Municipal and industrial fire brigades need a tracked firefighting robot that goes where crews can't: warehouses, tunnels, plants with gas cylinders. An operator outside drives it by radio and camera. It drags charged hose to the fire, aims a water monitor, and can feed a hand line for a crew behind it. Water comes from a fire engine through the brigade's own supply hose.

The robot works in heat, smoke, spray and rubble. If it is stopped or loses its radio link it must stand still, yet go on protecting itself with water. It must pass a normal door, and travel in a box trailer. The brigade's garage services it with hand tools and a hoist.

A small fabrication and machine shop builds it in batches of a few. It has no press tools or permanent moulds, and two fitters assemble each machine.

| Target | Value |
|---|---|
| Yearly volume | 12 |
| Clear doorway | 1000 mm |
| Length | 2100 mm at most |
| Height, nozzle level | 1500 mm at most |
| Mass | 850 kg at most |
| Clearance, standing on level floor | 120 mm at least |
| Water from the nozzle | 2271 l/min at 7 bar |
| Pressure in the waterway | up to 14 bar |
| Aim | 80° to each side, 25° below level to 80° above |
| Extra load on the nozzle | 2 kg foam tube |
| Hauling | 576 kg; tail takes the full 5650 N |
| Speed on level ground | 8 km/h at least |
| Full-power work on one filling | 3 h |
| Radio range | 300 m |
| Supply hose | male 2.5 in NH (77.9 mm, 7.5 threads per inch) |
| Hand line | female 1.5 in NH (50.5 mm, 9 threads per inch) |
| Electrical system | 12 V, as on the brigade's vehicles |

---

**Pull, power and a one-metre door**

1. **Loads.** I count the hauled 576 kg as a straight pull of 5650 N. The jet carries 0.0379 m³/s at about 37 m/s, which is 1420 N without losses; I use 1350 N. The robot comes to 744 kg, or 7.3 kN.

2. **Diesel, not batteries.** Hauling at 8 km/h takes 5650 N × 2.22 m/s = 12.5 kW. Three hours of that is 38 kWh, about 250 kg of lithium cells at 150 Wh/kg, inside a machine that enters fires. At 70% drive efficiency the engine must give 18 kW. I take a water-cooled 18.6 kW diesel of 94 kg. Alternator and drag add to that, so hauling speed needs working out.

3. **Hydrostatic drive.** Clutches and brakes would steer by wasting power and need shafts to the sprockets. A tandem pump, 2 × 11 cm³, feeds one 200 cm³ wheel motor per track through hoses. The belt's cords run at 144 mm radius, so full haul needs 5650/2 × 0.144 = 407 N m per side. The motors give 420 N m rated and 540 N m peak. Rolling drag takes the need slightly over the rating, so I must ask their maker how long full haul may last. Each motor's bearings carry its sprocket, and its spring-applied brake parks it.

4. **Narrow tub between tracks.** A 420 mm tub, two 225 mm belts and two 9.5 mm gaps make 889 mm. Belts of 280 mm would fill the doorway. Engine and pump sit low in the tub. Fuel tanks use the space inside the track loops: 884 cm² × 17.4 cm = 15 l each.

**Keeping a lugged belt on its wheels**

5. **Sprocket.** Nine 24 mm bars between a disc and a ring drive the lugs: 2π × 144/9 = 100.5 mm, the belt's pitch. The bars are C45, which wears less than mild steel.

6. **Suspension.** Rigid axles would put every brick's knock into the hull. Each road wheel has a trailing arm and a coil-over damper with 41 mm of stroke. The arms swing on greased bronze bushes, astride 6 mm S355 beam plates.

7. **Tensioner.** A fixed idler would let the belt go slack as the front wheel rises. The idler stands on links, and a spring of 4.4 N/mm keeps about 1200 N in the track. Driving forward tightens the top run and pushes the idler forward. After 12 mm its guide meets the jack screw, which then carries the pull.

**A jet that doesn't steer the monitor**

8. **Looped waterway.** A plain side elbow of the same bend would put the jet 108 mm beside the pan axis: 1350 N × 0.108 m = 146 N m. I loop the outlet back so that the jet's line crosses both axes. A foam tube with its centre 300 mm ahead of the nozzle adds 2 × 9.81 × 0.615 = 12 N m of tilt.

9. **Worm drives.** Spur gears would need brakes. A 54:1 self-locking worm turns the motor's 3 N m into 3 × 54 × 0.42 = 68 N m, rated at 60, at 16° a second. Absolute encoders limit the range; there are no hard stops. At 14 bar the water lifts the pan swivel with 1.4 × π × 70²/4 = 5.4 kN. Its four M5 bolts also take the jet's tilting moment, 1350 N × 0.226 m = 305 N m. The worst sees about 4.7 kN, so their class and preload must be settled before release.

10. **Nozzle.** At 37.4 m/s the flow needs 1012 mm² of ideal area. The narrowest gap between throat ring and baffle is π × (22 + 17) × 9.2 = 1130 mm², so the discharge coefficient must reach 0.9. A sleeve with 15 mm of stroke changes jet to fog.

11. **Pipe and valves.** The aluminium pipe is 76 × 5 mm. Under its thread 3.1 mm remains, and 14 bar gives 1.4 × 66/(2 × 3.1) = 15 MPa. Hand line and cooling jets branch off ahead of the monitor's motorised valve, so they run with the monitor shut.

**Heat, hauling and stopping**

12. **Cooling.** Four brass jets wet deck and tracks. Engine air enters under hoods and leaves behind the radiator. At 25 kW and 0.55 m³/s it warms by 25/(0.55 × 1.2) = 38 K.

13. **Tail.** Winch and fairlead bolt to a 4 mm plate with two 40 × 8 mm ribs. Each rib sees 1412 N × 99 mm/2133 mm³ = 66 MPa at full haul; all 5650 N on one end of one rib makes 199, still under S235's 235 MPa. The winch is rated at 200 N m/0.0345 m = 5.8 kN on the first rope layer, which full pulls need.

14. **Cage.** Mild steel tube, mostly 32 × 2 mm, guards the waterway and carries radio and junction box.

15. **Stop circuit.** Stop button, receiver contact and watchdog lie in series. Opening any one centres the pumps, sets the brakes and cuts the cooling valve's current. That valve opens without current, since one that needs it would shut with a dead controller. The monitor valve has an unswitched supply.

16. **Hoses and leads.** The drive loops are DN12, at 5.8 m/s, bent to 180 mm. Leads to the tail run low along the tub, and radio leads keep to the side away from the exhaust. Monitor leads hang in loops long enough for pan and tilt.

**Making twelve a year**

- Hull, deck, fuel tanks, arms and beams: laser-cut steel, folded where needed and welded. Bearing seats and pivot bores are finished after welding.
- Cage: sawn or bent tube, notched and welded.
- Wheels, hubs, pins and water fittings: turned, some then milled.
- The two monitor elbows: sand-cast A356, since a cutter can't reach round their passages.
- Worm wheels: bronze, hobbed; worms: hardened stainless steel.
- Bought: engine, pump, motors, belts, dampers, bearings, valves, winch, radiator, fan, gearmotors, battery and radio.

**Assembly and service**

1. Weld and coat hull, arms, tanks and cage; press in the bushes.
2. Fit winch, tail controls, jacks, tanks and wheel motors.
3. Lower in pump and engine, then cooler, battery tray and oil tank, shimmed to the tub. Add electrics and silencer.
4. Fit struts, arms and idlers with inner wheel discs only.
5. Let down the jacks, slide each belt on with its sprocket cage, then fit outer discs and guards.
6. Lower on the deck with cage and front waterway; fit the battery through its hatch.
7. Add rear pipe, hose inlet, air hoods and monitor.

Hatches reach fuses, controller, air cleaner and battery. With the hoods off, the engine's filler, filters and belt are in reach. Removing the engine means lifting the deck.

**Check against the brief**

- Volume: met; no part needs press tools or a permanent mould.
- Doorway: met, 889 mm wide.
- Length: met, 1904 mm from front rim to rear tread.
- Height: met, 1336 mm; with the nozzle upright it is 1561 mm.
- Box trailer: open; I ask the brigade for its inside size.
- Mass: met by estimate, 744 kg; to be weighed.
- Clearance: met standing, 166 mm under the belly and 137 mm under the hanging hook. The tail sinks about 70 mm at full bump.
- Flow: to be tested. Water runs at 25 m/s in the 44 mm elbow and 30 m/s in its 40 mm outlet, so the inlet needs well over 7 bar. I must sum the losses; beyond 14 bar, both bores must grow.
- 14 bar: to be proof-tested.
- Aim: met; the drives reach 90° each side and −30° to +90°. At 80° and −25° the straight jet clears the nose rail by about 25 mm; fully sideways at −30° it strikes the rail, so the controller must bar every aim that hits it. Firing sideways and 30° down, the tipping moment is 1.76 kN m against 3.24 kN m from weight.
- Foam tube: not met as drawn. The drive carries it, 12 of 60 N m, but the model has no clamp for it. The clamp has to be worked out from the bore of the brigade's tube, so that pattern sleeve and actuator stay free to move. At 80° and −25° the nose rail leaves room for a tube of about 95 mm outside; for a wider one the rail must be lowered.
- Hauling: to be tested. It needs a grip of 5650/7300 = 0.77, which a wet floor may not give. Ballast up to the 850 kg limit would still leave 5650/8340 = 0.68, so I ask the brigade: on which floors must the robot pull the full 5650 N?
- Speed: met by calculation, 9.8 km/h at 180 rpm.
- Endurance: met by calculation. At 6 l/h, 30 l gross lasts about 5 h.
- Radio: rated 400 m; to be tested inside buildings.
- Stopped but still spraying: to be tested before any robot is released for work in a fire, also with a dead controller. Any stop cuts the cooling valve's current, and without current it opens. The wheel motors' maker must confirm that the brakes then hold the jet's 97 N m per side.
- Hose threads and 12 V: met; female 77.9 mm × 7.5 per inch, male 50.5 mm × 9, one 12 V rail.
- Heat, smoke, spray and rubble: to be tested; hot intake air will cut engine power and cooling, and I must calculate how hot it may get.

Two more points stay open. With both wheels on their stops, an estimated 7 mm of track hangs loose; the idler needs longer links, since more swing would take up less than 1 mm. The winch draws 120 A against a 60 A alternator, so long pulls drain the battery; I ask the brigade how long they last.

design.py (build123d, millimetres) builds the pieces and their assembly, and ends with product, the parts list, where each made piece names the folder of its shop programs. Its other words: bodies: what moves as one, the first standing still; joins: how the copies of a body hold; joints: a tree, each at 0 in the pose drawn; stops: copies that meet at the end of a range; loops: pins that close a linkage; couples: gears, screws, belts and cables; springs: their two ends; cables: drawn only; order: each copy with the way it comes from, and how far; show: about six seconds of the product at work; bends: pressed aside as the other moves; yearly: how many are made in a year; spec: the ratings, loads, sizes and flows of such a product; drives: what moves each axis; tools: tool points with their payload. Part 1 of 6:

FILE: design.py
"""Tracked firefighting robot: a radio-controlled diesel crawler with hydrostatic drive and a water monitor.

x runs to the rear from the front road wheel's axle, y to the robot's right, z up from the floor.
"""
import math
from functools import cache

from build123d import *


LEFT, RIGHT = SIDES = (-1, 1)

# ---- Running gear: centres are (x, z)
WIDTH, TRACK_W = 889, 225
TRACK_Y = (WIDTH - TRACK_W) / 2
CARCASS, TREAD, CORD, LUGS = 16, 24, 6, 37  # CORD: depth of the steel cords under the inner face
LUG_H, LUG_BASE, LUG_TIP = 42, (72, 100), (18, 76)
WHEEL_D, IDLER_D, SPROCKET_D, WHEELBASE = 260, 194, 276, 1100
AXLE_Z = WHEEL_D / 2 + CARCASS + TREAD
FRONT_AXLE, REAR_AXLE, IDLER, SPROCKET = (0, AXLE_Z), (WHEELBASE, AXLE_Z), (814, 416), (-204, 476)
DISC_IN, DISC_T, NUT_SEAT, NUT_ROOM = 53, 45, 70, 56  # from the track's middle; the recess takes a 36 socket
HUB_D, HUB_HALF, BEARING_IN, WHEEL_BEARING, HUB_SEAL = 64, 52.5, 30, (25, 52, 15), (35, 52, 7)
BEARING_OUT = BEARING_IN + WHEEL_BEARING[2]
AXLE_HALF, AXLE_THREAD, AXLE_RELIEF, AXLE_FLATS = 103, (24, 2), (68, 72), (22, 55, 67)  # a spanner holds the flats while the inner nut is tightened
AXLE_NUT = (36, 15, 9)  # DIN 985: flats, metal and the collar with the nylon; the axle stands 5 past it
PRESS, SLIP, SEAT_PRESS = 0.005, -0.01, 0.02  # on the radius of a journal in a ball bearing, k5 and g6; on the diameter of a tight seat, N7
HUB_SEAT, HUB_CLIP, HUB_GROOVE = WHEEL_BEARING[1] - SEAT_PRESS, (55, 45.6, 2), 2.15  # circlips DIN 472
BARS, BAR_R, BAR_D, SPROCKET_T = 9, 126, 24, 8
STUDS, STUD_PCD = 5, 114.3  # wheel hub 5 x 4.5 in
MOTOR_SHAFT, MOTOR_KEY, MOTOR_PILOT, MOTOR_BOLTS, MOTOR_FLANGE = 31.75, 8, 122, 104.4, 18  # wheel mount with 1 1/4 in keyed shaft
DRIVE_HUB_L, DRIVE_HUB_SEAT, DRIVE_FLANGE, MOTOR_KEYWAY, BAR_THREAD = 80, 52, 16, 3.5, (12, 22)

# ---- Side frames and suspension
BEAM_GAP, BEAM_T, ARM_IN, ARM_T = 40.6, 6, 29, 8
BEAM_OUT, ARM_OUT = BEAM_GAP / 2 + BEAM_T, ARM_IN + 2 * ARM_T
FRONT_PIVOT, REAR_PIVOT, IDLER_PIVOT = (-144, 310), (881, 251), (896, 316)
PIN_D, PIVOT_D, BUSH_D, BOSS_D, BOSS_HALF, NIPPLE = 20, 25, 30, 44, 27, (6, 5.5)
ARM_ENDS, LEVER_ENDS, FRONT_LEVER, REAR_LEVER = (30, 42), (30, 20), (175, -27.5), (147, -50.5)  # radii; length and angle
REAR_EYE_R = 16  # lever and beam end this close round the rear strut's pins, since the track's lugs pass under the one and over the other
DAMPER_L, FRONT_DAMPER, REAR_DAMPER, EYE_D, EYE_BORE, EYE_OUT, EYE_CLIP = 184, 58, 96, 16, 20, 28, (12, 23, 1.3)
BUMP, DROOP, BUMP_RUBBER = 27, 14, (28, 30)  # damper stroke from the loaded position; the rubber takes its last 10
SPRING_D, SPRING_WIRE, SPRING_COILS, SPRING_FITTED, SPRING_FREE, SPRING_SEAT = 54, 10, 7, 130, 147, 22  # 170 N/mm, ground ends, solid at 90; the collars set the ride height
CROSS_TUBES, CROSS_D, TIE_TUBE, TIE_D = [(-33, 411), (651, 321), (825, 251)], 44, (88, 443), 26
CROSS_HALF, CROSS_WALL, TIE_WALL = TRACK_Y + BEAM_OUT, 6, 3
RAIL_HOLES, RAIL_TOP, LEDGE = [(x, 393) for x in (613, 663, 713)], 408, (620, 745, 370, 12, 5)

# ---- Track tensioner: the idler stands on two links, and a spring between its arm's plates pushes it aft, along the sponson.
# The links' 55 degrees take up 47 of track: 27 that the front wheel frees at full bump, and 20 for bedding and wear.
IDLER_ARM, IDLER_EYE = (560, 411, 457), 82  # front end, lower and upper edge
LINK_ENDS, LINK_IN, LINK_BUSH, LINK_SWING, STOP_BAR, HORN_R = (25, 44), 39, (70, 78), 55, (46, -17), 34
JACK_PIVOT, JACK_HORN, JACK_BLOCK, JACK_WASHER = (574, 430), (20, 26), (26, 9), (17, 40, 6)  # the block's diameter and flat
JACK_THREAD, JACK_END, JACK_FLATS, JACK_POST = 16, (-112, -100), 13, (13.6, 162)  # from the spring's seat
IDLER_SPRING_D, IDLER_WIRE, IDLER_COILS, IDLER_FITTED, IDLER_FREE = 38, 4.5, 25, 164, 330  # 4.4 N/mm: about 1200 N in the track over the whole travel
SPRING_PAD, PAD_WINGS, SPRING_GUIDE = (46, 12), (4, 34), (27, 14, 20)  # distance from the axle and thickness; outside, bore and spigot
JACK_GAP = 12  # the screw is set to this gap from the guide, which gives 7 of track when both wheels hang; driving forward, the guide bears on the screw

# ---- Hull: corners of the inner faces, (x, z)
TUB_Y, TUB_T, SKIN_T, TAIL_T, WALL_Y = 210, 6, 3, 4, 402
BELLY_Z, DECK_Z, CHIN_X, TAIL_X, NOSE_HALF = 172, 797, -155, 1038, 105
RAKE, CHEEK_RAKE, FLOOR_SLOPE, DECK_SLOPE = 33, 15, 6, 6.8
FACET_Z, KINK_X, AFT_L, DECK_R = 470, 357, 559, 4
FLOOR_FRONT, WALL_REAR_X, CHEEK_LOW = (-241, 711), 840, 712
CUP_D, CUP_DEEP, CUP_WALL, EXHAUST_X, EXHAUST_H, EXHAUST_D = 70, 16, 2, 514, 60, 48
TAB_Y, TAB_SIZE, TABS_PAD, TAB_FORE, TABS_AFT = 350, (40, 72, 12), (-220, -80), 335, (345, 480)
PAD, CHIN_R, FLOOR_LIP, KEEL_Y, KEEL_L = (190, 796, 10), 8, 4, 88, 400
# Cooling air, 0.55 m3/s, comes in under two hoods on the deck and leaves through 0.12 m2 of slots behind the radiator
AIR_IN_X, AIR_IN, COAMING_H, HOOD, HOOD_H, HOOD_LIP, HOOD_SCREWS = (242, 552), (180, 330), 20, (220, 390, 2), 60, 15, (100, 360)
AIR_SLOT, AIR_OUT = 11, [(range(800, 1005, 17), 400, 555), (range(800, 988, 17), 295, 380), (range(868, 988, 17), 195, 275)]
AIR_DOWN, DRAIN_HOLE, SUMP_HOLE = (range(870, 1000, 17), 15, 180), ((60, 0), 20), ((400, 0), 50)  # in the belly
WINCH_Z, WINCH_BOLTS, WINCH_WINDOW, WINCH_RIB, WINCH_RIB_Z = 283, (210, 56), (184, 64), (40, 8), 54
MOTOR_WINDOW = (132, 196, 40)  # from y to y, and half its height
PANEL = {"stop": (-128, 105), "start": (-84, 55), "key": (46, 90), "meter": (130, 88)}  # y, and distance up the tail panel
PILOT_LAMP, PILOT_D, EARTH_SCREW = (-84, 95), 12, (185, 170)
STRIP_T, LOZENGE, LOZENGE_PITCH = 2.5, (28, 7, 1.5), 43
STRIP_CELLS = ((1, 2), (9, 2), (17, 1), (25, 0))  # lozenges that give way to a screw

# ---- Side tanks and guards
TANK = [(173, 255), (584, 255), (584, 301), (417, 482), (96, 504), (173, 286)]
TANK_T, TANK_Y, TANK_EARS = 3, 390, [(185, 524), (355, 513), (275, 232), (520, 232)]
FILLER, NECK_D, NECK_BORE, NECK_L, NECK_THREAD, CAP_D, CAP_SKIRT = (163, 464), 42, 32, 45, (40, 1.5), 50, 12
FUEL_OUTLET, FUEL_GAUGE, FUEL_RETURN, FUEL_DRAIN_X, FUEL_BOSS = (300, 272), (385, 272), (300, 435), 550, (22, 14)
WEAR_RAIL = (90, 5, 12, 50)  # width, thickness, start on the tank's roof and run down its back
GUARD_Y, GUARD_T, GUARD_TOP, GUARD_LOW, GUARD_FOLDS = 435, 3, 451, 305, (38, 22)
GUARD_SCREWS, POST_THREAD = [(150, 433), (196, 325), (455, 426), (548, 323)], (6, 12)
SLOT_W, SLOT_ANGLE, SLOT_PITCH, SLOT_X = 11, 53.5, 64.5, 104
SLOT_SPANS = [(401, 493), (344, 493), (315, 493), (259, 440), (259, 413), (259, 378), (259, 340), (259, 296)]  # the third stops short of the lower fold

# ---- Cage: points of the right half
TUBE_D, TUBE_WALL, TUBE_R, STRUT_D, NOTCH_PLAY, HORN = 32, 2, 64, 20, 0.2, 6
RIM_Y, RIM_H, RIM_JOINT_X, RIM_CORNER_X, RIM_TIP, RIM_AFT, RIM_R = 389, 19.1, 280, -258, (-618, 125), 572, 110
HOOP_FOOT_X, KNEE, APEX, RAIL_UP_LEG = -215, (8, 332, 1030), (26, 160, 1320), 52
NOSE_RAIL, NOSE_RAIL_LANDS = [(-279, 295, 1020), (-510, 200, 938)], 46
RACK_START, RACK_L, RACK_R, RACK_BARS, FIRST_BAR_X = (150, 1085), 795, 110, (82, 212, 320), 110
RACK_FLOOR_T, RACK_FLOOR_TOP, STIFFENER_U = 2, -4, 508
UPPER_Y, UPPER_RISE, UPPER_KINK_U = 102, 80, 250
POST_FOOT_U, POST_TOP_U, STANCHION_Y = 45, 280, 130
UPRIGHTS, BRACE = (285, 455, 625), (224, 266)  # along the rack
HOUSING_X, HOUSING_Y, HOUSING_LIP, HOUSING_T = (705, 765), 284, 45, 2.5
WING_X, WING_Y, WING_Z, WING_SHOULDER, WING_TOP = 714, 340, 952, 26, 1000  # a gusset on each flank of the housing
BRACKET_Y, BRACKET_W, JUNCTION_Z = 62, 40, 1205

# ---- Waterway and monitor
MONITOR_X, PAN_Z, TILT_Z, TILT_Y, ELEVATION = -150, 1020, 1246, 0, 9
PIPE_Z, PIPE_D, PIPE_WALL, BRANCH_X, BRANCH_D, BRANCH_WALL = 912, 76, 5, 150, 48, 4
G25, G15, G12, G14 = (75.2, 2.309), (47.8, 2.309), (20.96, 1.814), (13.16, 1.337)  # pipe threads G 2 1/2, G 1 1/2, G 1/2, G 1/4
NH25, NH15 = (77.9, 3.387), (50.5, 2.822)  # fire hose threads 2.5 in 7.5 NH and 1.5 in 9 NH
VALVE_X, VALVE_L, SIDE_VALVE_Y, SIDE_VALVE_L, PIPE_ENGAGED, INLET_X = 420, 140, -150, 100, 22, 785
MONITOR_VALVE_X, COOLING_X, COOLING_BOSS = -10, 90, (22, 32, 20)  # hand line and jets branch off ahead of the monitor's own valve
# The pipe has 8 of play each way in the rear housing, and a lined collar is screwed fast wherever it comes to lie
PIPE_HOLE, PIPE_FLANGE, PIPE_HUB, PIPE_LINER, PIPE_PCD, FLOAT_HOLE = 92, (156, 6), (96, 80, 30), (75, 84, 24), 130, 21
SHANK_D, SHANK_COLLAR, RING_THREAD, RING_L, COUPLING_D, COUPLING_L = 90, (98, 36, 46), (104, 2), 12, 114, 74
COUPLING_LUGS, INLET_GASKET = (3, 128, 16, 52), (65, 81, 4.8)  # count, across, width and start; the gasket of a 2.5 in NH swivel
PEDESTAL_D, PEDESTAL_FOOT, PEDESTAL_PCD, PEDESTAL_BORE, PEDESTAL_PORT, PIPE_SEAT = 100, (156, 12), 130, 62, 56, 30
ELBOW_D, ELBOW_BORE, ELBOW_R, SWAN = 66, 54, 50, 68
OUTLET_D, OUTLET_BORE, OUTLET_R, NECK_END = 56, 44, 44, 165
SPIGOT_D, SPIGOT_IN, COLLAR_D, COLLAR_TOP, COLLAR_CONE = 65, 9, 72, 62, (24, 86)
SWIVEL_D, SWIVEL_H, SWIVEL_FLOOR, FLANGE_T, CAP_T = 114, 52, 3, 14, 8
SWIVEL_BEARING, GUIDE_BEARING, WORM_BEARING, GUIDE_RELIEF = (65, 90, 13), (65, 85, 10), (12, 28, 8), (77, 0.5)
SEAL_SEAT, SOCKET_D, SOCKET_DEEP = (70, 6), SPIGOT_D + 0.4, SPIGOT_IN + 1
PILOT, PILOT_PLAY, WEEP_D = (80, 2), 0.06, 3  # the pilot centres a housing on its flange
SWIVEL_PCD, SWIVEL_ANGLES = 102, (32, 148, 212, 328)
MODULE, TEETH, WORM_PD, HELIX, BACKLASH = 1.5, 54, 18, 4.78, 0.15  # self-locking worm stage
WORM_Z, WHEEL_FACE, CLIP_GROOVE, KEY = 25.5, 14, (62, 2.65), (5, 5, 16)
KEY_DEEP, SPOT_FACE = 3, (10, 1.5)
WORM_BOX, WORM_BEARINGS, WORM_PIN, WORM_HEX = (-41, 53, -70), (-34, 40), 33, (-47, -42, 10)
WORM_SEAL, MOTOR_SEAL, MOTOR_SPIGOT = (12, 22, 4), (33, 1.5), 4  # a lip seal at the hand drive, and an O-ring's seat round the motor's spigot
WORM_SHIM, WORM_SLOT = (20, 28, 1), (3.1, 2)  # shims are chosen for 0.02 to 0.05 of float; the pin slides in its slot, so the motor takes no thrust
MOTOR_EARS, MOTOR_THREAD, WORM_PASS, WORM_RELIEF, WORM_SOCKET, WORM_PIN_D = (15, 20), (4, 8), 12.5, (22, 1), (8, 27), 3
SPRING_PIN = (12, 0.6, 0.36)  # length, wall and slot, ISO 8752
JET_H, JET_PORT, JET_SLIT = 16, (6, 10), (0.5, 4.5)  # a flat fan of 4 l/min at 7 bar
NOZZLE_SOCKET, NOZZLE_DEEP, NOZZLE_L, NOZZLE_D, NOZZLE_FLAT = 51, 30, 128, 70, 34
SLEEVE_BORE, SLEEVE_SPAN, SLEEVE_D, SLEEVE_FLAT, SLEEVE_SCREW, PATTERN_STROKE = 60, (56, 150), 92, 45, 138, 15
SLEEVE_RING, SLEEVE_CONE, SLEEVE_GROOVES, COLLAR_GROOVE = 28, (74, 84), (126, 144), 11.5
NOZZLE_SCREW_Z, NOZZLE_TAIL, SLEEVE_SEAL_Z, SLEEVE_SEAL_DEEP, BAFFLE = 7, (59, 57, 16), 64, 2.65, (44, 141)
NIPPLE_LAND, NIPPLE_BORE, NIPPLE_THREAD, NIPPLE_SHOULDER, NOZZLE_GASKET = 46.5, 40, (11, 27.3), -1, (40, 52.4, 3.2)  # 1.5 in NH
BARREL_D, SPIDER_Z, SPIDER_T, SPIDER_D, VANE = 48, 88, 14, 52.2, 2.5  # the spider stands in the widened barrel, and leaves 1500 mm2 open
THROAT_THREAD, THROAT_SPAN, THROAT_HEAD = (54, 1.5), (107, 117), 120
JETS, CAMERA_X, AERIALS = [(-400, 225), (20, 330)], -520, {"short": (106, -330, 125), "long": (234, -330, 160)}  # jets and camera

# ---- Power unit and electrics
CRANK = (170, 322)
ENGINE_FEET, FOOT_Y, FOOT_Z, PUMP_FOOT_X, MOUNT_H, BEARER = (210, 440), 165, 242, -108, 50, (50, 20)
PUMP_PILOT, PUMP_BOLTS = 82.55, 106.4  # SAE A two-bolt face
LOOP_HOSE, HOSE_END = (22, 180), (27, 75)  # DN12 for 40 l/min at 200 bar: outside and least bend radius; height and stiff length of a 90 degree end
OIL_HOSE, FUEL_HOSE, RETURN_HOSE = (16, 23), (8, 13), (6, 11)  # bore and outside of the hoses that are clamped on spigots
SHIM, UNIT_HALF = (24, 32, 2), TUB_Y - TUB_T - 2  # what spans the tub is shimmed to its sides
BATTERY_X, BATTERY, BATTERY_POSTS = -338, (175, 242, 190), (63, 90, 19)
TRAY_LIP, TRAY_Z, TRAY_FRONT, TRAY_BOLTS = (200, 22), 600, -35, [(BATTERY_X + x, 628) for x in (-10, 60)]
OIL_X, OIL_Z, OIL_BOLTS, OIL_FILLER, OIL_PORTS, OIL_NECK_L = (-150, 35), (605, 765), [(-120, 585), (5, 585)], (0, -150), [(165, 630), (-165, 630)], 50
RADIATOR_X, RADIATOR_Z, RADIATOR_BOLTS, RADIATOR_FACE, RADIATOR_CAP = 715, (215, 705), (225, 545), 65, (20, -120)
FAN_D, FAN_SCREWS, FILLER_HOLE, LEAD_WAY = 330, 290, 46, (-142, 192)  # the leads to the tail pass outboard of this y, at this height
SHIELD, BELLOWS = (124, 122, 140, 1.5), (37.8, 52, 14, 0.3)  # half length, height, width; the cuffs' bore as clamped on 38 pipe, outside, cuff, wall
BELLOWS_L, BELLOWS_FOLDS, MANIFOLD_Y, SILENCER_IN, ELBOW_LEG = 200, 30, 116, 88, 40  # the bellows lies fore and aft; 5 of the engine's sway strain it to 240 MPa
LAMP_X, LAMP_Z, LAMP_SCREWS = 360, 198, 280
SPONSON_Y, CONTROLLER_X, CLEANER_X, SILENCER_X, FUSES_X = 284, 185, 540, 480, 185
BOX, BOARD, BOARD_HOLES, BOARD_Z, BOX_SOCKETS, SOCKET_Z = (180, 140, 52), (150, 104, 1.6), (140, 94), 10, range(-64, 65, 32), 34
HEADER_COLUMNS, HEADER_PITCH, HEADER_ROW = (8, 5, 8, 3), 3, -40  # Micro-Fit 3.0 upright headers
DECK_GLANDS, GROMMET_D = [(110, 90), (686, 128), (686, 160)], 12
HATCH_X, HATCH, HATCH_COVER, HATCH_SCREWS = {LEFT: [FUSES_X], RIGHT: [CONTROLLER_X, CLEANER_X]}, (220, 150), (264, 176), (240, 120)
BATTERY_HATCH, BATTERY_COVER, BATTERY_SCREWS, COVER_T, GASKET_T, COVER_LIFT = (185, 330), (211, 374), (150, 350), 2, 3, 2


# ======================================================================== geometry

def tan(degrees):
    return math.tan(math.radians(degrees))


def polar(r, degrees, about=(0, 0)):
    return about[0] + r * math.cos(math.radians(degrees)), about[1] + r * math.sin(math.radians(degrees))


def heading(a, b):
    return math.degrees(math.atan2(b[1] - a[1], b[0] - a[0]))


def ring_of(d, angles):
    return [polar(d / 2, a) for a in angles]


def corners_of(w, h):
    return [(i * w / 2, j * h / 2) for i in SIDES for j in SIDES]


def point(frame, *at):
    return (frame * Pos(*at)).position


def flip(p, side=LEFT):
    p = Vector(p)
    return Vector(p.X, side * p.Y, p.Z)


def along(a, b, distance):
    return Vector(a) + (Vector(b) - Vector(a)).normalized() * distance


def at_x(a, b, x):
    a, b = Vector(a), Vector(b)
    return a + (b - a) * ((x - a.X) / (b.X - a.X))


def rake_x(z):
    return CHIN_X - (z - BELLY_Z) * tan(RAKE)


def edge_x(z):
    """The tub side's front edge, above the nose facet's tip."""
    return rake_x(FACET_Z) - (z - FACET_Z) * tan(CHEEK_RAKE)


def floor_z(x):
    return FLOOR_FRONT[1] - (x - FLOOR_FRONT[0]) * tan(FLOOR_SLOPE)


def on_floor(x, y):
    return Pos(x, y, floor_z(x)) * Rot(0, FLOOR_SLOPE, 0)


def on_deck(x, y):
    """A frame on the deck's top, x along the flat sheet."""
    return Pos(x, y, DECK_TOP) if x < KINK_X else AFT * Pos(x - KINK_X, y, SKIN_T)


def upright(x, y, z):
    """A frame for side plates: its x and y are the robot's x and z."""
    return Pos(x, y, z) * Rot(90, 0, 0)


def outward(side, centre, out=0, y=TRACK_Y):
    """A frame on a cross axis, `out` from the track's middle, with z pointing away from the hull."""
    return upright(centre[0], side * (y + out), centre[1]) * Rot(0, 90 + 90 * side, 0)


OVER = Rot(180, 0, 0)
DECK_TOP = DECK_Z + SKIN_T
AFT = Pos(KINK_X, 0, DECK_Z - DECK_R) * Rot(0, DECK_SLOPE, 0) * Pos(0, 0, DECK_R)  # underside of the deck behind its kink
RACK = Pos(RACK_START[0], 0, RACK_START[1]) * Rot(0, DECK_SLOPE, 0)
WALL_TOP_FRONT = (FLOOR_FRONT[0] - (DECK_Z - FLOOR_FRONT[1]) * tan(CHEEK_RAKE), DECK_Z)
WALL_TOP_REAR = (point(AFT, AFT_L, 0, 0).X, point(AFT, AFT_L, 0, 0).Z)
TAIL_TOP = (TAIL_X, floor_z(TAIL_X))
TAIL_ANGLE, TAIL_L = 180 - heading(TAIL_TOP, WALL_TOP_REAR), math.dist(TAIL_TOP, WALL_TOP_REAR)
TAIL_PANEL = Plane((TAIL_X, 0, TAIL_TOP[1]), (0, 1, 0), Vector(*polar(1, 90 - TAIL_ANGLE)).rotate(Axis.X, 90)).location
FLOOR_NOSE_X = (rake_x(FACET_Z) - (floor_z(0) - FACET_Z) * tan(CHEEK_RAKE)) / (1 - tan(FLOOR_SLOPE) * tan(CHEEK_RAKE))
EXHAUST = point(on_floor(EXHAUST_X, 0), 0, 0, EXHAUST_H)
EXHAUST_LINK = on_floor(SILENCER_X, -MANIFOLD_Y) * Pos(SILENCER_IN - ELBOW_LEG - BELLOWS_L, 0, EXHAUST_H) * Rot(0, 90, 0)  # z along the bellows
CLEANER_OUT = point(on_floor(CLEANER_X, SPONSON_Y), -55, -70, EXHAUST_H)
MOTOR_HOLES = [polar(MOTOR_BOLTS / math.sqrt(2), RAKE + 45 + 90 * k) for k in range(4)]
STRIP_ORIGIN = (-250, 665)
STRIP_SCREWS = [(STRIP_ORIGIN[0] + i * LOZENGE_PITCH, STRIP_ORIGIN[1] + j * LOZENGE_PITCH) for i, j in STRIP_CELLS]

FRONT_EYE, REAR_EYE = polar(*FRONT_LEVER, FRONT_PIVOT), polar(*REAR_LEVER, REAR_PIVOT)
FRONT_TOP, REAR_TOP = polar(DAMPER_L, FRONT_DAMPER, FRONT_EYE), polar(DAMPER_L, REAR_DAMPER, REAR_EYE)
# name, side, pivot, axle, lower eye, upper eye
CORNERS = [(f"{hand} {end}", side, *centres) for end, *centres in (("front", FRONT_PIVOT, FRONT_AXLE, FRONT_EYE, FRONT_TOP), ("rear", REAR_PIVOT, REAR_AXLE, REAR_EYE, REAR_TOP))
           for hand, side in (("left", LEFT), ("right", RIGHT))]
LINK_L, LINK_ANGLE, LINK_OUT, JACK_L = math.dist(IDLER_PIVOT, IDLER), heading(IDLER_PIVOT, IDLER), LINK_IN + ARM_T, math.dist(JACK_PIVOT, IDLER)
STOP_R, STOP_ANGLE = math.hypot(*STOP_BAR), LINK_ANGLE + heading((0, 0), STOP_BAR)
JACK_SEAT = JACK_L - SPRING_PAD[0] - IDLER_FITTED
STATIONS = [(side, axle) for axle in (FRONT_AXLE, REAR_AXLE, IDLER) for side in SIDES]
BAR_ANGLES = [90 + 360 / BARS * k for k in range(BARS)]
STUD_ANGLES = [90 + 360 / STUDS * k for k in range(STUDS)]

RIM_Z = DECK_Z + RIM_H
RIM_CORNER, RIM_NOSE, HOOP_FOOT = Vector(RIM_CORNER_X, RIM_Y, RIM_Z), Vector(*RIM_TIP, RIM_Z), Vector(HOOP_FOOT_X, RIM_Y, RIM_Z)
JUNCTION = along(KNEE, APEX, RAIL_UP_LEG)
RACK_Y = JUNCTION.Y
RACK_KINK, UPPER_START = point(RACK, 0, RACK_Y, 0), Vector(APEX[0], UPPER_Y, APEX[2])
LEG_WAY, AFT_WAY, ACROSS = Vector(APEX) - Vector(KNEE), point(RACK, 1, 0, 0) - RACK.position, Vector(0, 1, 0)
FIRST_BAR = at_x(JUNCTION, RACK_KINK, FIRST_BAR_X)

PAN = Pos(MONITOR_X, 0, PAN_Z)
TILT = upright(MONITOR_X, TILT_Y, TILT_Z)
SWIVELS = (PAN, TILT)
OUTLET = TILT * Rot(0, 0, -ELEVATION)
TURNING = (PAN, OUTLET)
NOZZLE = OUTLET * Pos(-NECK_END, 0, TILT_Y) * Rot(0, -90, 0)  # z along the jet, y up
WHEEL_PD = MODULE * TEETH / math.cos(math.radians(HELIX))
WORM_Y, WORM_LEAD = -(WHEEL_PD + WORM_PD) / 2, math.pi * WHEEL_PD / TEETH
MOTOR_SCREWS = [(WORM_Y + s * MOTOR_EARS[0], WORM_Z + s * MOTOR_EARS[1]) for s in SIDES]
WORM = Pos(0, WORM_Y, WORM_Z) * Rot(0, 90, 0)  # z along the worm
WHEEL_LOW, BEARING_LOW = WORM_Z - WHEEL_FACE / 2, SWIVEL_H - SWIVEL_BEARING[2]
GUIDE_TOP = SWIVEL_FLOOR + GUIDE_BEARING[2]
CLIP_TOP = GUIDE_TOP + CLIP_GROOVE[1] + 0.15  # the circlip lies between the worm wheel and the lower bearing
KEY_Z = (WHEEL_LOW + BEARING_LOW) / 2 + 1
VALVE_SEAT = VALVE_L / 2 - PIPE_ENGAGED
PIPE_START, MIDDLE_PIPE_START, REAR_PIPE_START = MONITOR_X + PIPE_SEAT, MONITOR_VALVE_X + VALVE_SEAT, VALVE_X + VALVE_SEAT
FRONT_PIPE_L, MIDDLE_PIPE_L, REAR_PIPE_L = MONITOR_VALVE_X - VALVE_SEAT - PIPE_START, VALVE_X - VALVE_SEAT - MIDDLE_PIPE_START, INLET_X + PIPE_ENGAGED - REAR_PIPE_START
BRANCH_L = -SIDE_VALVE_Y - SIDE_VALVE_L / 2 + PIPE_ENGAGED


# ======================================================================== features

def outline(corners):
    """A face through corners (x, y); a third number rounds the corner or, if negative, chamfers it."""
    if sum(a[0] * b[1] - a[1] * b[0] for a, b in zip(corners, corners[1:] + corners[:1])) < 0:
        corners = corners[::-1]
    with BuildSketch() as sketch:
        Polygon(*[c[:2] for c in corners], align=None)
        for x, y, size in (c for c in corners if len(c) > 2 and c[2]):
            corner = sketch.vertices().sort_by_distance((x, y, 0))[0]
            fillet(corner, size) if size > 0 else chamfer(corner, -size)
    return sketch.sketch


def slab(shape, z0, z1, plane=Plane.XY, mode=Mode.ADD):
    """Extrudes a sketch, or a list of corners, from z0 to z1 over a plane."""
    shape = outline(shape) if isinstance(shape, list) else shape
    extrude(plane.offset(z0) * shape, amount=z1 - z0, dir=plane.z_dir, mode=mode)


def spin(corners, plane=Plane.XY, mode=Mode.ADD):
    """Revolves corners (r, z) about the plane's normal."""
    revolve(plane.location * Plane.XZ.location * outline(corners), Axis(plane.origin, plane.z_dir), mode=mode)


def pins(spots, d, z0, z1, plane=Plane.XY, mode=Mode.ADD):
    with BuildSketch() as sketch:
        with Locations(*spots):
            Circle(d / 2)
    slab(sketch.sketch, z0, z1, plane, mode)


def holes(spots, d, z0=-50, z1=50, plane=Plane.XY):
    pins(spots, d, z0, z1, plane, Mode.SUBTRACT)


def blind_holes(spots, d, depth, plane):
    """Tapped holes into a face: the thread, then the tap drill's run-out and point."""
    r = d / 2 - COARSE[d] / 2
    low = depth + 3 * COARSE[d]
    for spot in spots:
        spin([(0, 0), (d / 2, 0), (d / 2, -depth), (r, -depth), (r, -low), (0, -low - r * tan(20))], Plane(plane.location * Pos(*spot)), Mode.SUBTRACT)


def block(x0, x1, y0, y1, z0, z1, r=0, plane=Plane.XY, mode=Mode.ADD):
    slab([(x0, y0, r), (x1, y0, r), (x1, y1, r), (x0, y1, r)], z0, z1, plane, mode)


def slots(lines, width, z0=-50, z1=50, plane=Plane.XY):
    with BuildSketch() as sketch:
        for a, b in lines:
            with Locations(((a[0] + b[0]) / 2, (a[1] + b[1]) / 2)):
                SlotCenterToCenter(math.dist(a, b), width, rotation=heading(a, b))
    slab(sketch.sketch, z0, z1, plane, Mode.SUBTRACT)


def hexagon(flats):
    return [polar(flats / math.sqrt(3), 60 * k) for k in range(6)]


def link(r0, r1, length):
    """Two circles on the x axis and their tangents."""
    a = math.degrees(math.acos((r0 - r1) / length))
    with BuildSketch() as sketch:
        with BuildLine():
            ThreePointArc(polar(r0, a), (-r0, 0), polar(r0, -a))
            Line(polar(r0, -a), polar(r1, -a, (length, 0)))
            ThreePointArc(polar(r1, -a, (length, 0)), (length + r1, 0), polar(r1, a, (length, 0)))
            Line(polar(r1, a, (length, 0)), polar(r0, a))
        make_face()
    return sketch.sketch


def beside(points, distance, closed=False):
    """The corners of a line that runs `distance` to the right of the given one, each with the angle it turns left."""
    out = []
    for k, p in enumerate(points):
        before = heading(points[k - 1], p) if k or closed else heading(p, points[1])
        after = heading(p, points[(k + 1) % len(points)]) if k < len(points) - 1 or closed else before
        turn = (after - before + 180) % 360 - 180
        out.append((*polar(distance / math.cos(math.radians(turn / 2)), before + turn / 2 - 90, p), turn))
    return out


def bent_section(points, thick, radius):
    """The section of a folded sheet whose left face follows the points."""
    far = beside(points, thick)
    near = [(*p, (radius if turn > 0 else radius + thick) if turn else 0) for p, (_, _, turn) in zip(points, far)]
    return near + [(x, y, (radius + thick if turn > 0 else radius) if turn else 0) for x, y, turn in far[::-1]]


def fold(sheet, a, b, angle, radius, thick):
    """Folds what lies left of the line a-b of a sheet on z = 0; a positive angle folds up."""
    way = (Vector(b) - Vector(a)).normalized()
    knife = Plane(Vector(a), z_dir=Vector(0, 0, 1).cross(way))
    base, flange = sheet.part.split(knife, Keep.BOTTOM), sheet.part.split(knife, Keep.TOP)
    base, flange = (Compound(list(x)) if isinstance(x, list) else x for x in (base, flange))
    axis = Axis(Vector(a) + Vector(0, 0, thick + radius if angle > 0 else -radius), way * math.copysign(1, angle))
    cut_faces = [f for f in base.faces().filter_by(knife) if abs(knife.to_local_coords(f.center()).Z) < 1e-4]
    add([*base.solids(), *(Solid.revolve(f, abs(angle), axis) for f in cut_faces), *flange.rotate(axis, abs(angle)).solids()], mode=Mode.REPLACE)
    first, *others = sheet.part.solids()
    if others:
        add(first.fuse(*others), mode=Mode.REPLACE)


def facet_frame(corners):
    """The plane of a flat hull facet, and its corners in that plane."""
    a, b, c = map(Vector, corners[:3])
    plane = Plane(a, (b - a).normalized(), (b - a).cross(c - a))
    return plane, [tuple(plane.to_local_coords(Vector(p)))[:2] for p in corners]


def facet_places(corners):
    """A facet lies outside its corners on the right; turned over, the same plate serves on the left."""
    return [facet_frame([flip(p) for p in corners])[0].location * Pos(0, 0, -SKIN_T), facet_frame(corners)[0].location]


def tube_path(points, radii):
    """Straights and bends of a centre line: (start, end) or (start, middle, end)."""
    points, runs = [Vector(p) for p in points], []
    here = points[0]
    for a, p, b, r in zip(points, points[1:], points[2:], radii):
        u, v = (a - p).normalized(), (b - p).normalized()
        half = math.radians(u.get_angle(v)) / 2
        runs += [(here, p + u * (r / math.tan(half))), (p + u * (r / math.tan(half)), p + (u + v).normalized() * (r / math.sin(half) - r), p + v * (r / math.tan(half)))]
        here = runs[-1][-1]
    return runs + [(here, points[-1])]


def swept(runs, d, bore=0, mode=Mode.ADD):
    with BuildLine() as path:
        for run in runs:
            Line(*run) if len(run) == 2 else ThreePointArc(*run)
    with BuildSketch() as section:
        Circle(d / 2)
        if bore:
            Circle(bore / 2, mode=Mode.SUBTRACT)
    sweep(Plane(runs[0][0], z_dir=runs[0][1] - runs[0][0]) * section.sketch, path.line, mode=mode)


def cage_tube(points, ends=(None, None), d=TUBE_D, radii=None):
    """A tube of the cage: its corners, and for each end the way of the tube that it is notched to."""
    points = [Vector(p) for p in points]
    notches = [(points[k], Vector(way).normalized()) for k, way in zip((0, -1), ends) if way is not None]
    for k, inner, way in zip((0, -1), (1, -2), ends):
        if way is not None:
            points[k] = along(points[k], points[inner], HORN)
    return {"points": points, "notches": notches, "d": d, "radii": radii or [TUBE_R] * (len(points) - 2)}


def both_halves(points):
    return [flip(p) for p in points] + [Vector(p) for p in points[::-1]]


def handed(side, points, ends, d=TUBE_D):
    return cage_tube([flip(p, side) for p in points], [flip(way, side) for way in ends], d)


def lower_rail(side):
    return cage_tube([flip(p, side) for p in (JUNCTION, RACK_KINK, point(RACK, RACK_L, RACK_Y, 0), point(RACK, RACK_L, 0, 0))], (flip(LEG_WAY, side), None), radii=[TUBE_R, RACK_R])


def nose_rail(side):
    return handed(side, [JUNCTION, *NOSE_RAIL, along(RIM_NOSE, RIM_CORNER, NOSE_RAIL_LANDS)], (LEG_WAY, RIM_NOSE - RIM_CORNER))


RIM_KINK = at_x(point(AFT, 0, RIM_Y, RIM_H), point(AFT, 1, RIM_Y, RIM_H), point(AFT, 0, 0, RIM_H).X + (point(AFT, 0, 0, RIM_H).Z - RIM_Z) / tan(DECK_SLOPE))
POST_ENDS = [point(AFT, POST_FOOT_U, RIM_Y, RIM_H), point(RACK, POST_TOP_U, RACK_Y, 0)]
CAGE = {
    "front_rim": cage_tube(both_halves([(RIM_JOINT_X, RIM_Y, RIM_Z), RIM_CORNER, RIM_NOSE])),
    "rear_rim": cage_tube(both_halves([(RIM_JOINT_X, RIM_Y, RIM_Z), RIM_KINK, point(AFT, RIM_AFT, RIM_Y, RIM_H)]), radii=[TUBE_R, RIM_R, RIM_R, TUBE_R]),
    "hoop": cage_tube(both_halves([HOOP_FOOT, KNEE, APEX]), [(1, 0, 0)] * 2),
    "left_lower_rail": lower_rail(LEFT),
    "right_lower_rail": lower_rail(RIGHT),
    "upper_rail": cage_tube(both_halves([UPPER_START, *[point(RACK, u, RACK_Y, UPPER_RISE) for u in (UPPER_KINK_U, RACK_L)]]), [ACROSS] * 2, radii=[TUBE_R, RACK_R, RACK_R, TUBE_R]),
    "left_nose_rail": nose_rail(LEFT),
    "right_nose_rail": nose_rail(RIGHT),
    "cage_post": cage_tube(POST_ENDS, [AFT_WAY] * 2),
    "cross_bar": cage_tube(both_halves([(0, RACK_Y, 0)]), [(1, 0, 0)] * 2),
    "stanchion": cage_tube([(FIRST_BAR_X, STANCHION_Y, DECK_TOP), (FIRST_BAR_X, STANCHION_Y, FIRST_BAR.Z)], (None, ACROSS)),
    "rail_upright": cage_tube([(0, 0, 0), (0, 0, UPPER_RISE)], [(1, 0, 0)] * 2, STRUT_D),
    "rail_brace": cage_tube([(BRACE[0], 0, 0), (BRACE[1], 0, UPPER_RISE)], [(1, 0, 0)] * 2, STRUT_D),
}
NOTCH_HALF = 52


def notched_tube(name):
    tube = CAGE[name]
    with BuildPart() as piece:
        swept(tube_path(tube["points"], tube["radii"]), tube["d"], tube["d"] - 2 * TUBE_WALL)
        for at, way in tube["notches"]:
            holes([(0, 0)], TUBE_D + NOTCH_PLAY, -NOTCH_HALF, NOTCH_HALF, Plane(at, z_dir=way))
    return piece.part


COARSE = {3: 0.5, 4: 0.7, 5: 0.8, 6: 1, 8: 1.25, 10: 1.5, 12: 1.75, 16: 2, 20: 2.5}
CLEARANCE = {5: 5.5, 6: 6.6, 8: 9, 10: 11}
O = [(0, 0)]
TOWARD_X = Plane((0, 0, 0), (0, 1, 0), (1, 0, 0))  # sketch (y, z), height x
TOWARD_Y = Plane((0, 0, 0), (0, 0, 1), (0, 1, 0))  # sketch (z, x), height y


# ======================================================================== hull

SIDE_HOLES = [*TANK_EARS, *TRAY_BOLTS, *OIL_BOLTS, *[(RADIATOR_X, z) for z in RADIATOR_BOLTS]]
LAMP_HOLES = [(LAMP_X + s * LAMP_SCREWS / 2, LAMP_Z) for s in SIDES]


@cache
def make_tub_side():
    bulkhead, lip = MONITOR_X - PAD[0] / 2 - 10, FLOOR_LIP
    with BuildPart() as side:
        slab([(CHIN_X, BELLY_Z, CHIN_R), (TAIL_X, BELLY_Z), (*TAIL_TOP, 6), polar(lip / (tan(TAIL_ANGLE) - tan(FLOOR_SLOPE)) / math.cos(math.radians(TAIL_ANGLE)), 180 - TAIL_ANGLE, TAIL_TOP),
              (bulkhead + 50, floor_z(bulkhead + 50) + lip, 20), (bulkhead, DECK_Z), (edge_x(DECK_Z), DECK_Z), (rake_x(FACET_Z), FACET_Z)], -TUB_T / 2, TUB_T / 2)
        holes([SPROCKET], MOTOR_PILOT + 0.4)
        holes([(SPROCKET[0] + x, SPROCKET[1] + z) for x, z in MOTOR_HOLES], 13.5)
        holes(CROSS_TUBES, CROSS_D + 0.4)
        holes([TIE_TUBE], TIE_D + 0.4)
        holes(SIDE_HOLES, 9)
        holes([FUEL_OUTLET, FUEL_GAUGE], FUEL_BOSS[0] + 4)
        holes([FUEL_RETURN], 18)
        holes(LAMP_HOLES, 6)
        holes([(LAMP_X, LAMP_Z)], GROMMET_D)
        slots([((x, low), (x, high)) for columns, low, high in AIR_OUT for x in columns], AIR_SLOT)
    return side.part


@cache
def make_belly():
    nose = Plane((CHIN_X, 0, BELLY_Z), (0, 1, 0), Vector(*polar(1, RAKE)).rotate(Axis.X, 90))
    tip, top = ((z - BELLY_Z) / math.cos(math.radians(RAKE)) for z in (FACET_Z, DECK_Z))
    with BuildPart() as belly:
        slab(bent_section([(rake_x(DECK_Z), DECK_Z), (CHIN_X, BELLY_Z), (TAIL_X, BELLY_Z)], TUB_T, CHIN_R), -TUB_Y, TUB_Y, Plane.XZ)
        for s in SIDES:
            slab([(s * TUB_Y, tip), (s * NOSE_HALF, top), (s * NOSE_HALF, top + 5), (s * (TUB_Y + 5), top + 5), (s * (TUB_Y + 5), tip)], -10, 10, nose, Mode.SUBTRACT)
        for spot, d in (DRAIN_HOLE, SUMP_HOLE):
            holes([spot], d, BELLY_Z - 10, BELLY_Z + 10)
        slots([((x, s * AIR_DOWN[1]), (x, s * AIR_DOWN[2])) for x in AIR_DOWN[0] for s in SIDES], AIR_SLOT, BELLY_Z - 10, BELLY_Z + 10)
    return belly.part


NOSE_FACET = [(edge_x(DECK_Z), TUB_Y, DECK_Z), (rake_x(FACET_Z), TUB_Y, FACET_Z), (rake_x(DECK_Z), NOSE_HALF, DECK_Z)]
CHEEK_Y = TUB_Y + 1.5
CHEEK = [(WALL_TOP_FRONT[0], WALL_Y, DECK_Z), (WALL_TOP_FRONT[0] + (DECK_Z - CHEEK_LOW) * tan(CHEEK_RAKE), WALL_Y, CHEEK_LOW)]
CHEEK += [along((edge_x(z), TUB_Y, z), top, CHEEK_Y - TUB_Y) for z, top in ((CHEEK_LOW, CHEEK[1]), (DECK_Z, CHEEK[0]))]
TAIL_CHEEK = [(WALL_TOP_REAR[0], WALL_Y, WALL_TOP_REAR[1]), (TAIL_X, TUB_Y, TAIL_TOP[1]), (WALL_REAR_X, WALL_Y, floor_z(WALL_REAR_X))]


def blunt(corners, k, size):
    return [(*c, -size) if i == k else c for i, c in enumerate(corners)]


@cache
def make_nose_facet():
    with BuildPart() as facet:
        slab(blunt(facet_frame(NOSE_FACET)[1], 1, 12), 0, SKIN_T)
    return facet.part


CHEEK_CORNERS = facet_frame(CHEEK)[1]
CUP_AT = (CHEEK_CORNERS[1][0] / 2 + CHEEK_CORNERS[3][0] * 0.42, CHEEK_CORNERS[3][1] * 0.42)


@cache
def make_cheek():
    with BuildPart() as cheek:
        slab(CHEEK_CORNERS, 0, SKIN_T)
        holes([CUP_AT], CUP_D)
    return cheek.part


@cache
def make_cheek_cup():
    r = CUP_D / 2 - 0.2
    with BuildPart() as cup:
        spin([(0, -CUP_DEEP), (r, -CUP_DEEP, -2), (r, 0), (r - CUP_WALL, 0), (r - CUP_WALL, CUP_WALL - CUP_DEEP, -2), (0, CUP_WALL - CUP_DEEP)])
    return cup.part


@cache
def make_tail_cheek():
    with BuildPart() as cheek:
        slab(blunt(facet_frame(TAIL_CHEEK)[1], 1, 14), 0, SKIN_T)
    return cheek.part


FLOOR_HOLES = {LEFT: [(FUSES_X, 200), (SILENCER_X, 276)], RIGHT: [(CONTROLLER_X, BOX[0] + 20), (CLEANER_X, 200)]}  # unit, distance of its two screws


def floor_screws(side, k):
    x, apart = FLOOR_HOLES[side][k]
    return [on_floor(x, side * SPONSON_Y) * Pos(s * apart / 2, 0, 0) for s in SIDES]


def sponson(side):
    """Floor and outer wall over a track, folded along the floor's sloping edge."""
    r, floor = SKIN_T, Plane(on_floor(FLOOR_FRONT[0], 0))
    wall = Plane((0, 0, 0), (1, 0, 0), (0, -1, 0))
    u = lambda x: (x - FLOOR_FRONT[0]) / math.cos(math.radians(FLOOR_SLOPE))
    start, end = 1, u(WALL_REAR_X) - 1
    top, _, corner = (floor.to_local_coords(Vector(p)) for p in TAIL_CHEEK)
    wall_end, floor_end = corner.X + r * (top.X - corner.X) / top.Z, corner.X + r * (u(TAIL_X) - corner.X) / (WALL_Y - TUB_Y)
    tangent = [(point(floor.location, k, 0, r).X, point(floor.location, k, 0, r).Z) for k in (start, wall_end)]
    with BuildPart() as shell:
        slab([(u(FLOOR_NOSE_X) + 1, side * TUB_Y), (u(TAIL_X), side * TUB_Y), (floor_end, side * (WALL_Y - r)), (start, side * (WALL_Y - r))], -SKIN_T, 0, floor)
        slab([*tangent, WALL_TOP_REAR, (KINK_X, DECK_Z), WALL_TOP_FRONT], -side * WALL_Y, -side * (WALL_Y + SKIN_T), wall)
        with BuildSketch(Plane(point(floor.location, start, side * (WALL_Y - r), r), (0, 1, 0), floor.x_dir)):
            Circle(r + SKIN_T)
            Circle(r, mode=Mode.SUBTRACT)
            Rectangle(10, 10, align=(Align.MIN if side > 0 else Align.MAX, Align.MAX), mode=Mode.INTERSECT)
        extrude(amount=end - start)
        holes(STRIP_SCREWS, CLEARANCE[6], -side * (WALL_Y - 1), -side * (WALL_Y + 4), wall)
        if side == LEFT:
            holes([(EXHAUST.X, EXHAUST.Z)], EXHAUST_D, WALL_Y - 1, WALL_Y + 4, wall)
        for place in floor_screws(side, 0) + floor_screws(side, 1):
            holes(O, 6.6, -5, 1, Plane(place))
    return shell.part


@cache
def make_left_sponson():
    return sponson(LEFT)


@cache
def make_right_sponson():
    return sponson(RIGHT)


@cache
def make_tail_plate():
    (wide, high), (inner, outer, half) = WINCH_WINDOW, MOTOR_WINDOW
    with BuildPart() as tail:
        block(-TUB_Y, TUB_Y, BELLY_Z - TUB_T, TAIL_TOP[1], 0, TAIL_T)
        block(-wide / 2, wide / 2, WINCH_Z - high / 2, WINCH_Z + high / 2, -1, 5, 8, mode=Mode.SUBTRACT)
        block(inner, outer, WINCH_Z - half, WINCH_Z + half, -1, 5, 4, mode=Mode.SUBTRACT)
        holes([(y, WINCH_Z + z) for y, z in corners_of(*WINCH_BOLTS)], 11)
    return tail.part


@cache
def make_tail_panel():
    top = TAIL_L - 4.5  # it ends under the deck
    half = TUB_Y + (WALL_Y - TUB_Y) * top / TAIL_L
    with BuildPart() as panel:
        slab([(-TUB_Y, 0), (TUB_Y, 0), (half, top), (-half, top)], 0, TAIL_T)
        holes(list(PANEL.values()), 22.3)
        holes([PILOT_LAMP], PILOT_D + 0.3)
        holes([EARTH_SCREW], CLEARANCE[6])
    return panel.part


@cache
def make_winch_rib():
    (deep, thick), half = WINCH_RIB, TUB_Y - TUB_T
    with BuildPart() as rib:
        block(-deep, 0, -half, half, -thick / 2, thick / 2)
    return rib.part


@cache
def make_deck_tab():
    w, l, t = TAB_SIZE
    with BuildPart() as tab:
        reach = WALL_Y - TAB_Y
        slab([(-w / 2, reach), (-w / 2, reach - l, 12), (w / 2, reach - l, 12), (w / 2, reach)], -t, 0)
        holes(O, 8)
    return tab.part

@cache
def make_keel_tube():
    with BuildPart() as tube:
        pins(O, TUBE_D, -KEEL_L, TUBE_D)
        holes(O, TUBE_D - 2 * TUBE_WALL, -KEEL_L, TUBE_D)
        split(bisect_by=Plane.XY.rotated((0, RAKE, 0)), keep=Keep.BOTTOM)
    return tube.part


def plain_tube(d, wall, z0, z1):
    with BuildPart() as tube:
        pins(O, d, z0, z1)
        holes(O, d - 2 * wall, z0, z1)
    return tube.part


@cache
def make_cross_tube():
    return plain_tube(CROSS_D, CROSS_WALL, -CROSS_HALF, CROSS_HALF)


@cache
def make_tie_tube():
    return plain_tube(TIE_D, TIE_WALL, -CROSS_HALF, CROSS_HALF)


def bearer(spots):
    w, t = BEARER
    with BuildPart() as bar:
        block(spots[0] - w / 2, spots[-1] + w / 2, -w / 2, w / 2, 0, t)
        holes([(x, 0) for x in spots], 10)
    return bar.part


@cache
def make_engine_bearer():
    return bearer(ENGINE_FEET)


@cache
def make_pump_pad():
    return bearer([0])


STRIP = [(WALL_TOP_FRONT[0] + 2, DECK_Z - 3), (FLOOR_FRONT[0] + 1, FLOOR_FRONT[1] + 3), (WALL_REAR_X - 4, floor_z(WALL_REAR_X) + 4), (WALL_TOP_REAR[0] - 7, WALL_TOP_REAR[1] - 2), (KINK_X, DECK_Z - 3)]
STRIP_COLUMNS, STRIP_ROWS = range(-1, 29), range(-2, 4)


def tread_strip(side):
    """Lozenges are milled from plate, since the shop has no rolled tread plate"""
    length, width, high = LOZENGE
    cells = [(STRIP_ORIGIN[0] + i * LOZENGE_PITCH, STRIP_ORIGIN[1] + j * LOZENGE_PITCH) for i in STRIP_COLUMNS for j in STRIP_ROWS]
    with BuildSketch() as lozenge:
        with BuildLine():
            ThreePointArc((-length / 2, 0), (0, width / 2), (length / 2, 0))
            ThreePointArc((length / 2, 0), (0, -width / 2), (-length / 2, 0))
        make_face()
    with BuildSketch() as pattern:
        with Locations(*[Pos(x + k, y + k) * Rot(0, 0, a) for x, y in cells for k, a in ((0, 45), (LOZENGE_PITCH / 2, -45)) if k or (x, y) not in STRIP_SCREWS]):
            add(lozenge.sketch)
        add(outline(STRIP), mode=Mode.INTERSECT)
    with BuildPart() as strip:
        slab(STRIP, 0, -side * STRIP_T)
        slab(pattern.sketch, -side * STRIP_T, -side * (STRIP_T + high))
        holes(STRIP_SCREWS, CLEARANCE[6])
        if side == LEFT:
            holes([(EXHAUST.X, EXHAUST.Z)], EXHAUST_D)
    return strip.part


@cache
def make_left_tread_strip():
    return tread_strip(LEFT)


@cache
def make_right_tread_strip():
    return tread_strip(RIGHT)


# ======================================================================== deck and cage

PEDESTAL_HOLES = ring_of(PEDESTAL_PCD, range(45, 360, 90))
CAMERA_HOLES = [(CAMERA_X, s * 40) for s in SIDES]
HATCHES = [(x, side * SPONSON_Y) for side in SIDES for x in HATCH_X[side]]
HATCH_HOLES = [(x + u, y + v) for x, y in HATCHES for u, v in corners_of(*HATCH_SCREWS)]


BATTERY_HOLES = [(BATTERY_X + u, v) for u, v in corners_of(*BATTERY_SCREWS)]
JET_HOLES = [(x, side * y) for x, y in JETS for side in SIDES]


def opening(x, y, size, r):
    block(x - size[0] / 2, x + size[0] / 2, y - size[1] / 2, y + size[1] / 2, -1, 2 * SKIN_T, r, mode=Mode.SUBTRACT)


@cache
def make_deck():
    edge = WALL_Y + SKIN_T
    right = [(RIM_TIP[0] - 10, RIM_TIP[1] + 5, 40), (RIM_CORNER_X - 4, edge, 30), (KINK_X + AFT_L - 1, edge, 6), (KINK_X + RIM_AFT + 8, RIM_Y - RIM_R + 30, 60)]
    with BuildPart() as deck:
        slab(right + [(x, -y, r) for x, y, r in right[::-1]], 0, SKIN_T)
        holes([(x, s * TAB_Y) for x in (*TABS_PAD, TAB_FORE, *(KINK_X + u for u in TABS_AFT)) for s in SIDES], 9)
        holes([(MONITOR_X + x, y) for x, y in PEDESTAL_HOLES], 11)
        holes([OIL_FILLER, (KINK_X + (RADIATOR_X + RADIATOR_CAP[0] - KINK_X) / math.cos(math.radians(DECK_SLOPE)), RADIATOR_CAP[1])], FILLER_HOLE)
        holes(DECK_GLANDS, 16.3)
        holes([*CAMERA_HOLES, *HATCH_HOLES, *BATTERY_HOLES, *JET_HOLES, *[(KINK_X + u, y) for u, y, _ in AERIALS.values()]], 6.6)
        holes([(CAMERA_X, 0)], GROMMET_D)
        for x in AIR_IN_X:  # with the hoods off, the engine's filler, dipstick, filters and belt are reached here
            opening(x, 0, AIR_IN, SKIN_T)
        for x, y in HATCHES:  # over fuse box, controller and air cleaner
            opening(x, y, HATCH, 10)
        opening(BATTERY_X, 0, BATTERY_HATCH, 6)
        fold(deck, (KINK_X, 1), (KINK_X, 0), -DECK_SLOPE, DECK_R, SKIN_T)
    return deck.part


@cache
def make_monitor_pad():
    long, wide, thick = PAD
    with BuildPart() as pad:
        block(-long / 2, long / 2, -wide / 2, wide / 2, -thick, 0, 10)
        holes(PEDESTAL_HOLES, 10)
        holes([(x - MONITOR_X, s * TAB_Y) for x in TABS_PAD for s in SIDES], 9)
    return pad.part


def cover(size, screws, thick, window=None):
    """A hatch's cover or, with a window, its gasket."""
    with BuildPart() as plate:
        block(-size[0] / 2, size[0] / 2, -size[1] / 2, size[1] / 2, 0, thick, 14)
        holes(corners_of(*screws), CLEARANCE[6])
        if window:
            opening(0, 0, window, 10)
    return plate.part


@cache
def make_hatch_cover():
    return cover(HATCH_COVER, HATCH_SCREWS, COVER_T)


@cache
def make_hatch_gasket():
    return cover(HATCH_COVER, HATCH_SCREWS, GASKET_T, HATCH)


@cache
def make_battery_cover():
    return cover(BATTERY_COVER, BATTERY_SCREWS, COVER_T)


@cache
def make_battery_gasket():
    return cover(BATTERY_COVER, BATTERY_SCREWS, GASKET_T, BATTERY_HATCH)


@cache
def make_coaming():
    """Half of the rim that keeps the deck's water out of an air opening."""
    x, y = AIR_IN[0] / 2, AIR_IN[1] / 2
    with BuildPart() as coaming:
        slab(bent_section([(0, -y), (x, -y), (x, y), (0, y)], SKIN_T, SKIN_T), 0, COAMING_H)
    return coaming.part


@cache
def make_air_hood():
    long, wide, thick = HOOD
    x = long / 2 - thick
    with BuildPart() as hood:
        slab(bent_section([(x, -HOOD_LIP), (x, 0), (-x, 0), (-x, -HOOD_LIP)], thick, thick), -wide / 2, wide / 2, Plane.XZ)
        holes(corners_of(*HOOD_SCREWS), CLEARANCE[6], -1, thick + 1)
    return hood.part


def tapped_post(length):
    with BuildPart() as post:
        spin([(0, 0), (8, 0, -0.5), (8, length, -0.5), (0, length)])
        blind_holes(O, *POST_THREAD, Plane.XY.offset(length))
    return post.part


@cache
def make_hood_post():
    return tapped_post(HOOD_H)


@cache
def make_front_rim():
    return notched_tube("front_rim")


@cache
def make_rear_rim():
    return notched_tube("rear_rim")


@cache
def make_hoop():
    return notched_tube("hoop")


@cache
def make_left_lower_rail():
    return notched_tube("left_lower_rail")


@cache
def make_right_lower_rail():
    return notched_tube("right_lower_rail")


@cache
def make_upper_rail():
    return notched_tube("upper_rail")


@cache
def make_left_nose_rail():
    return notched_tube("left_nose_rail")


@cache
def make_right_nose_rail():
    return notched_tube("right_nose_rail")


@cache
def make_cage_post():
    return notched_tube("cage_post")


@cache
def make_cross_bar():
    return notched_tube("cross_bar")


@cache
def make_stanchion():
    return notched_tube("stanchion")


@cache
def make_rail_upright():
    return notched_tube("rail_upright")


@cache
def make_rail_brace():
    return notched_tube("rail_brace")
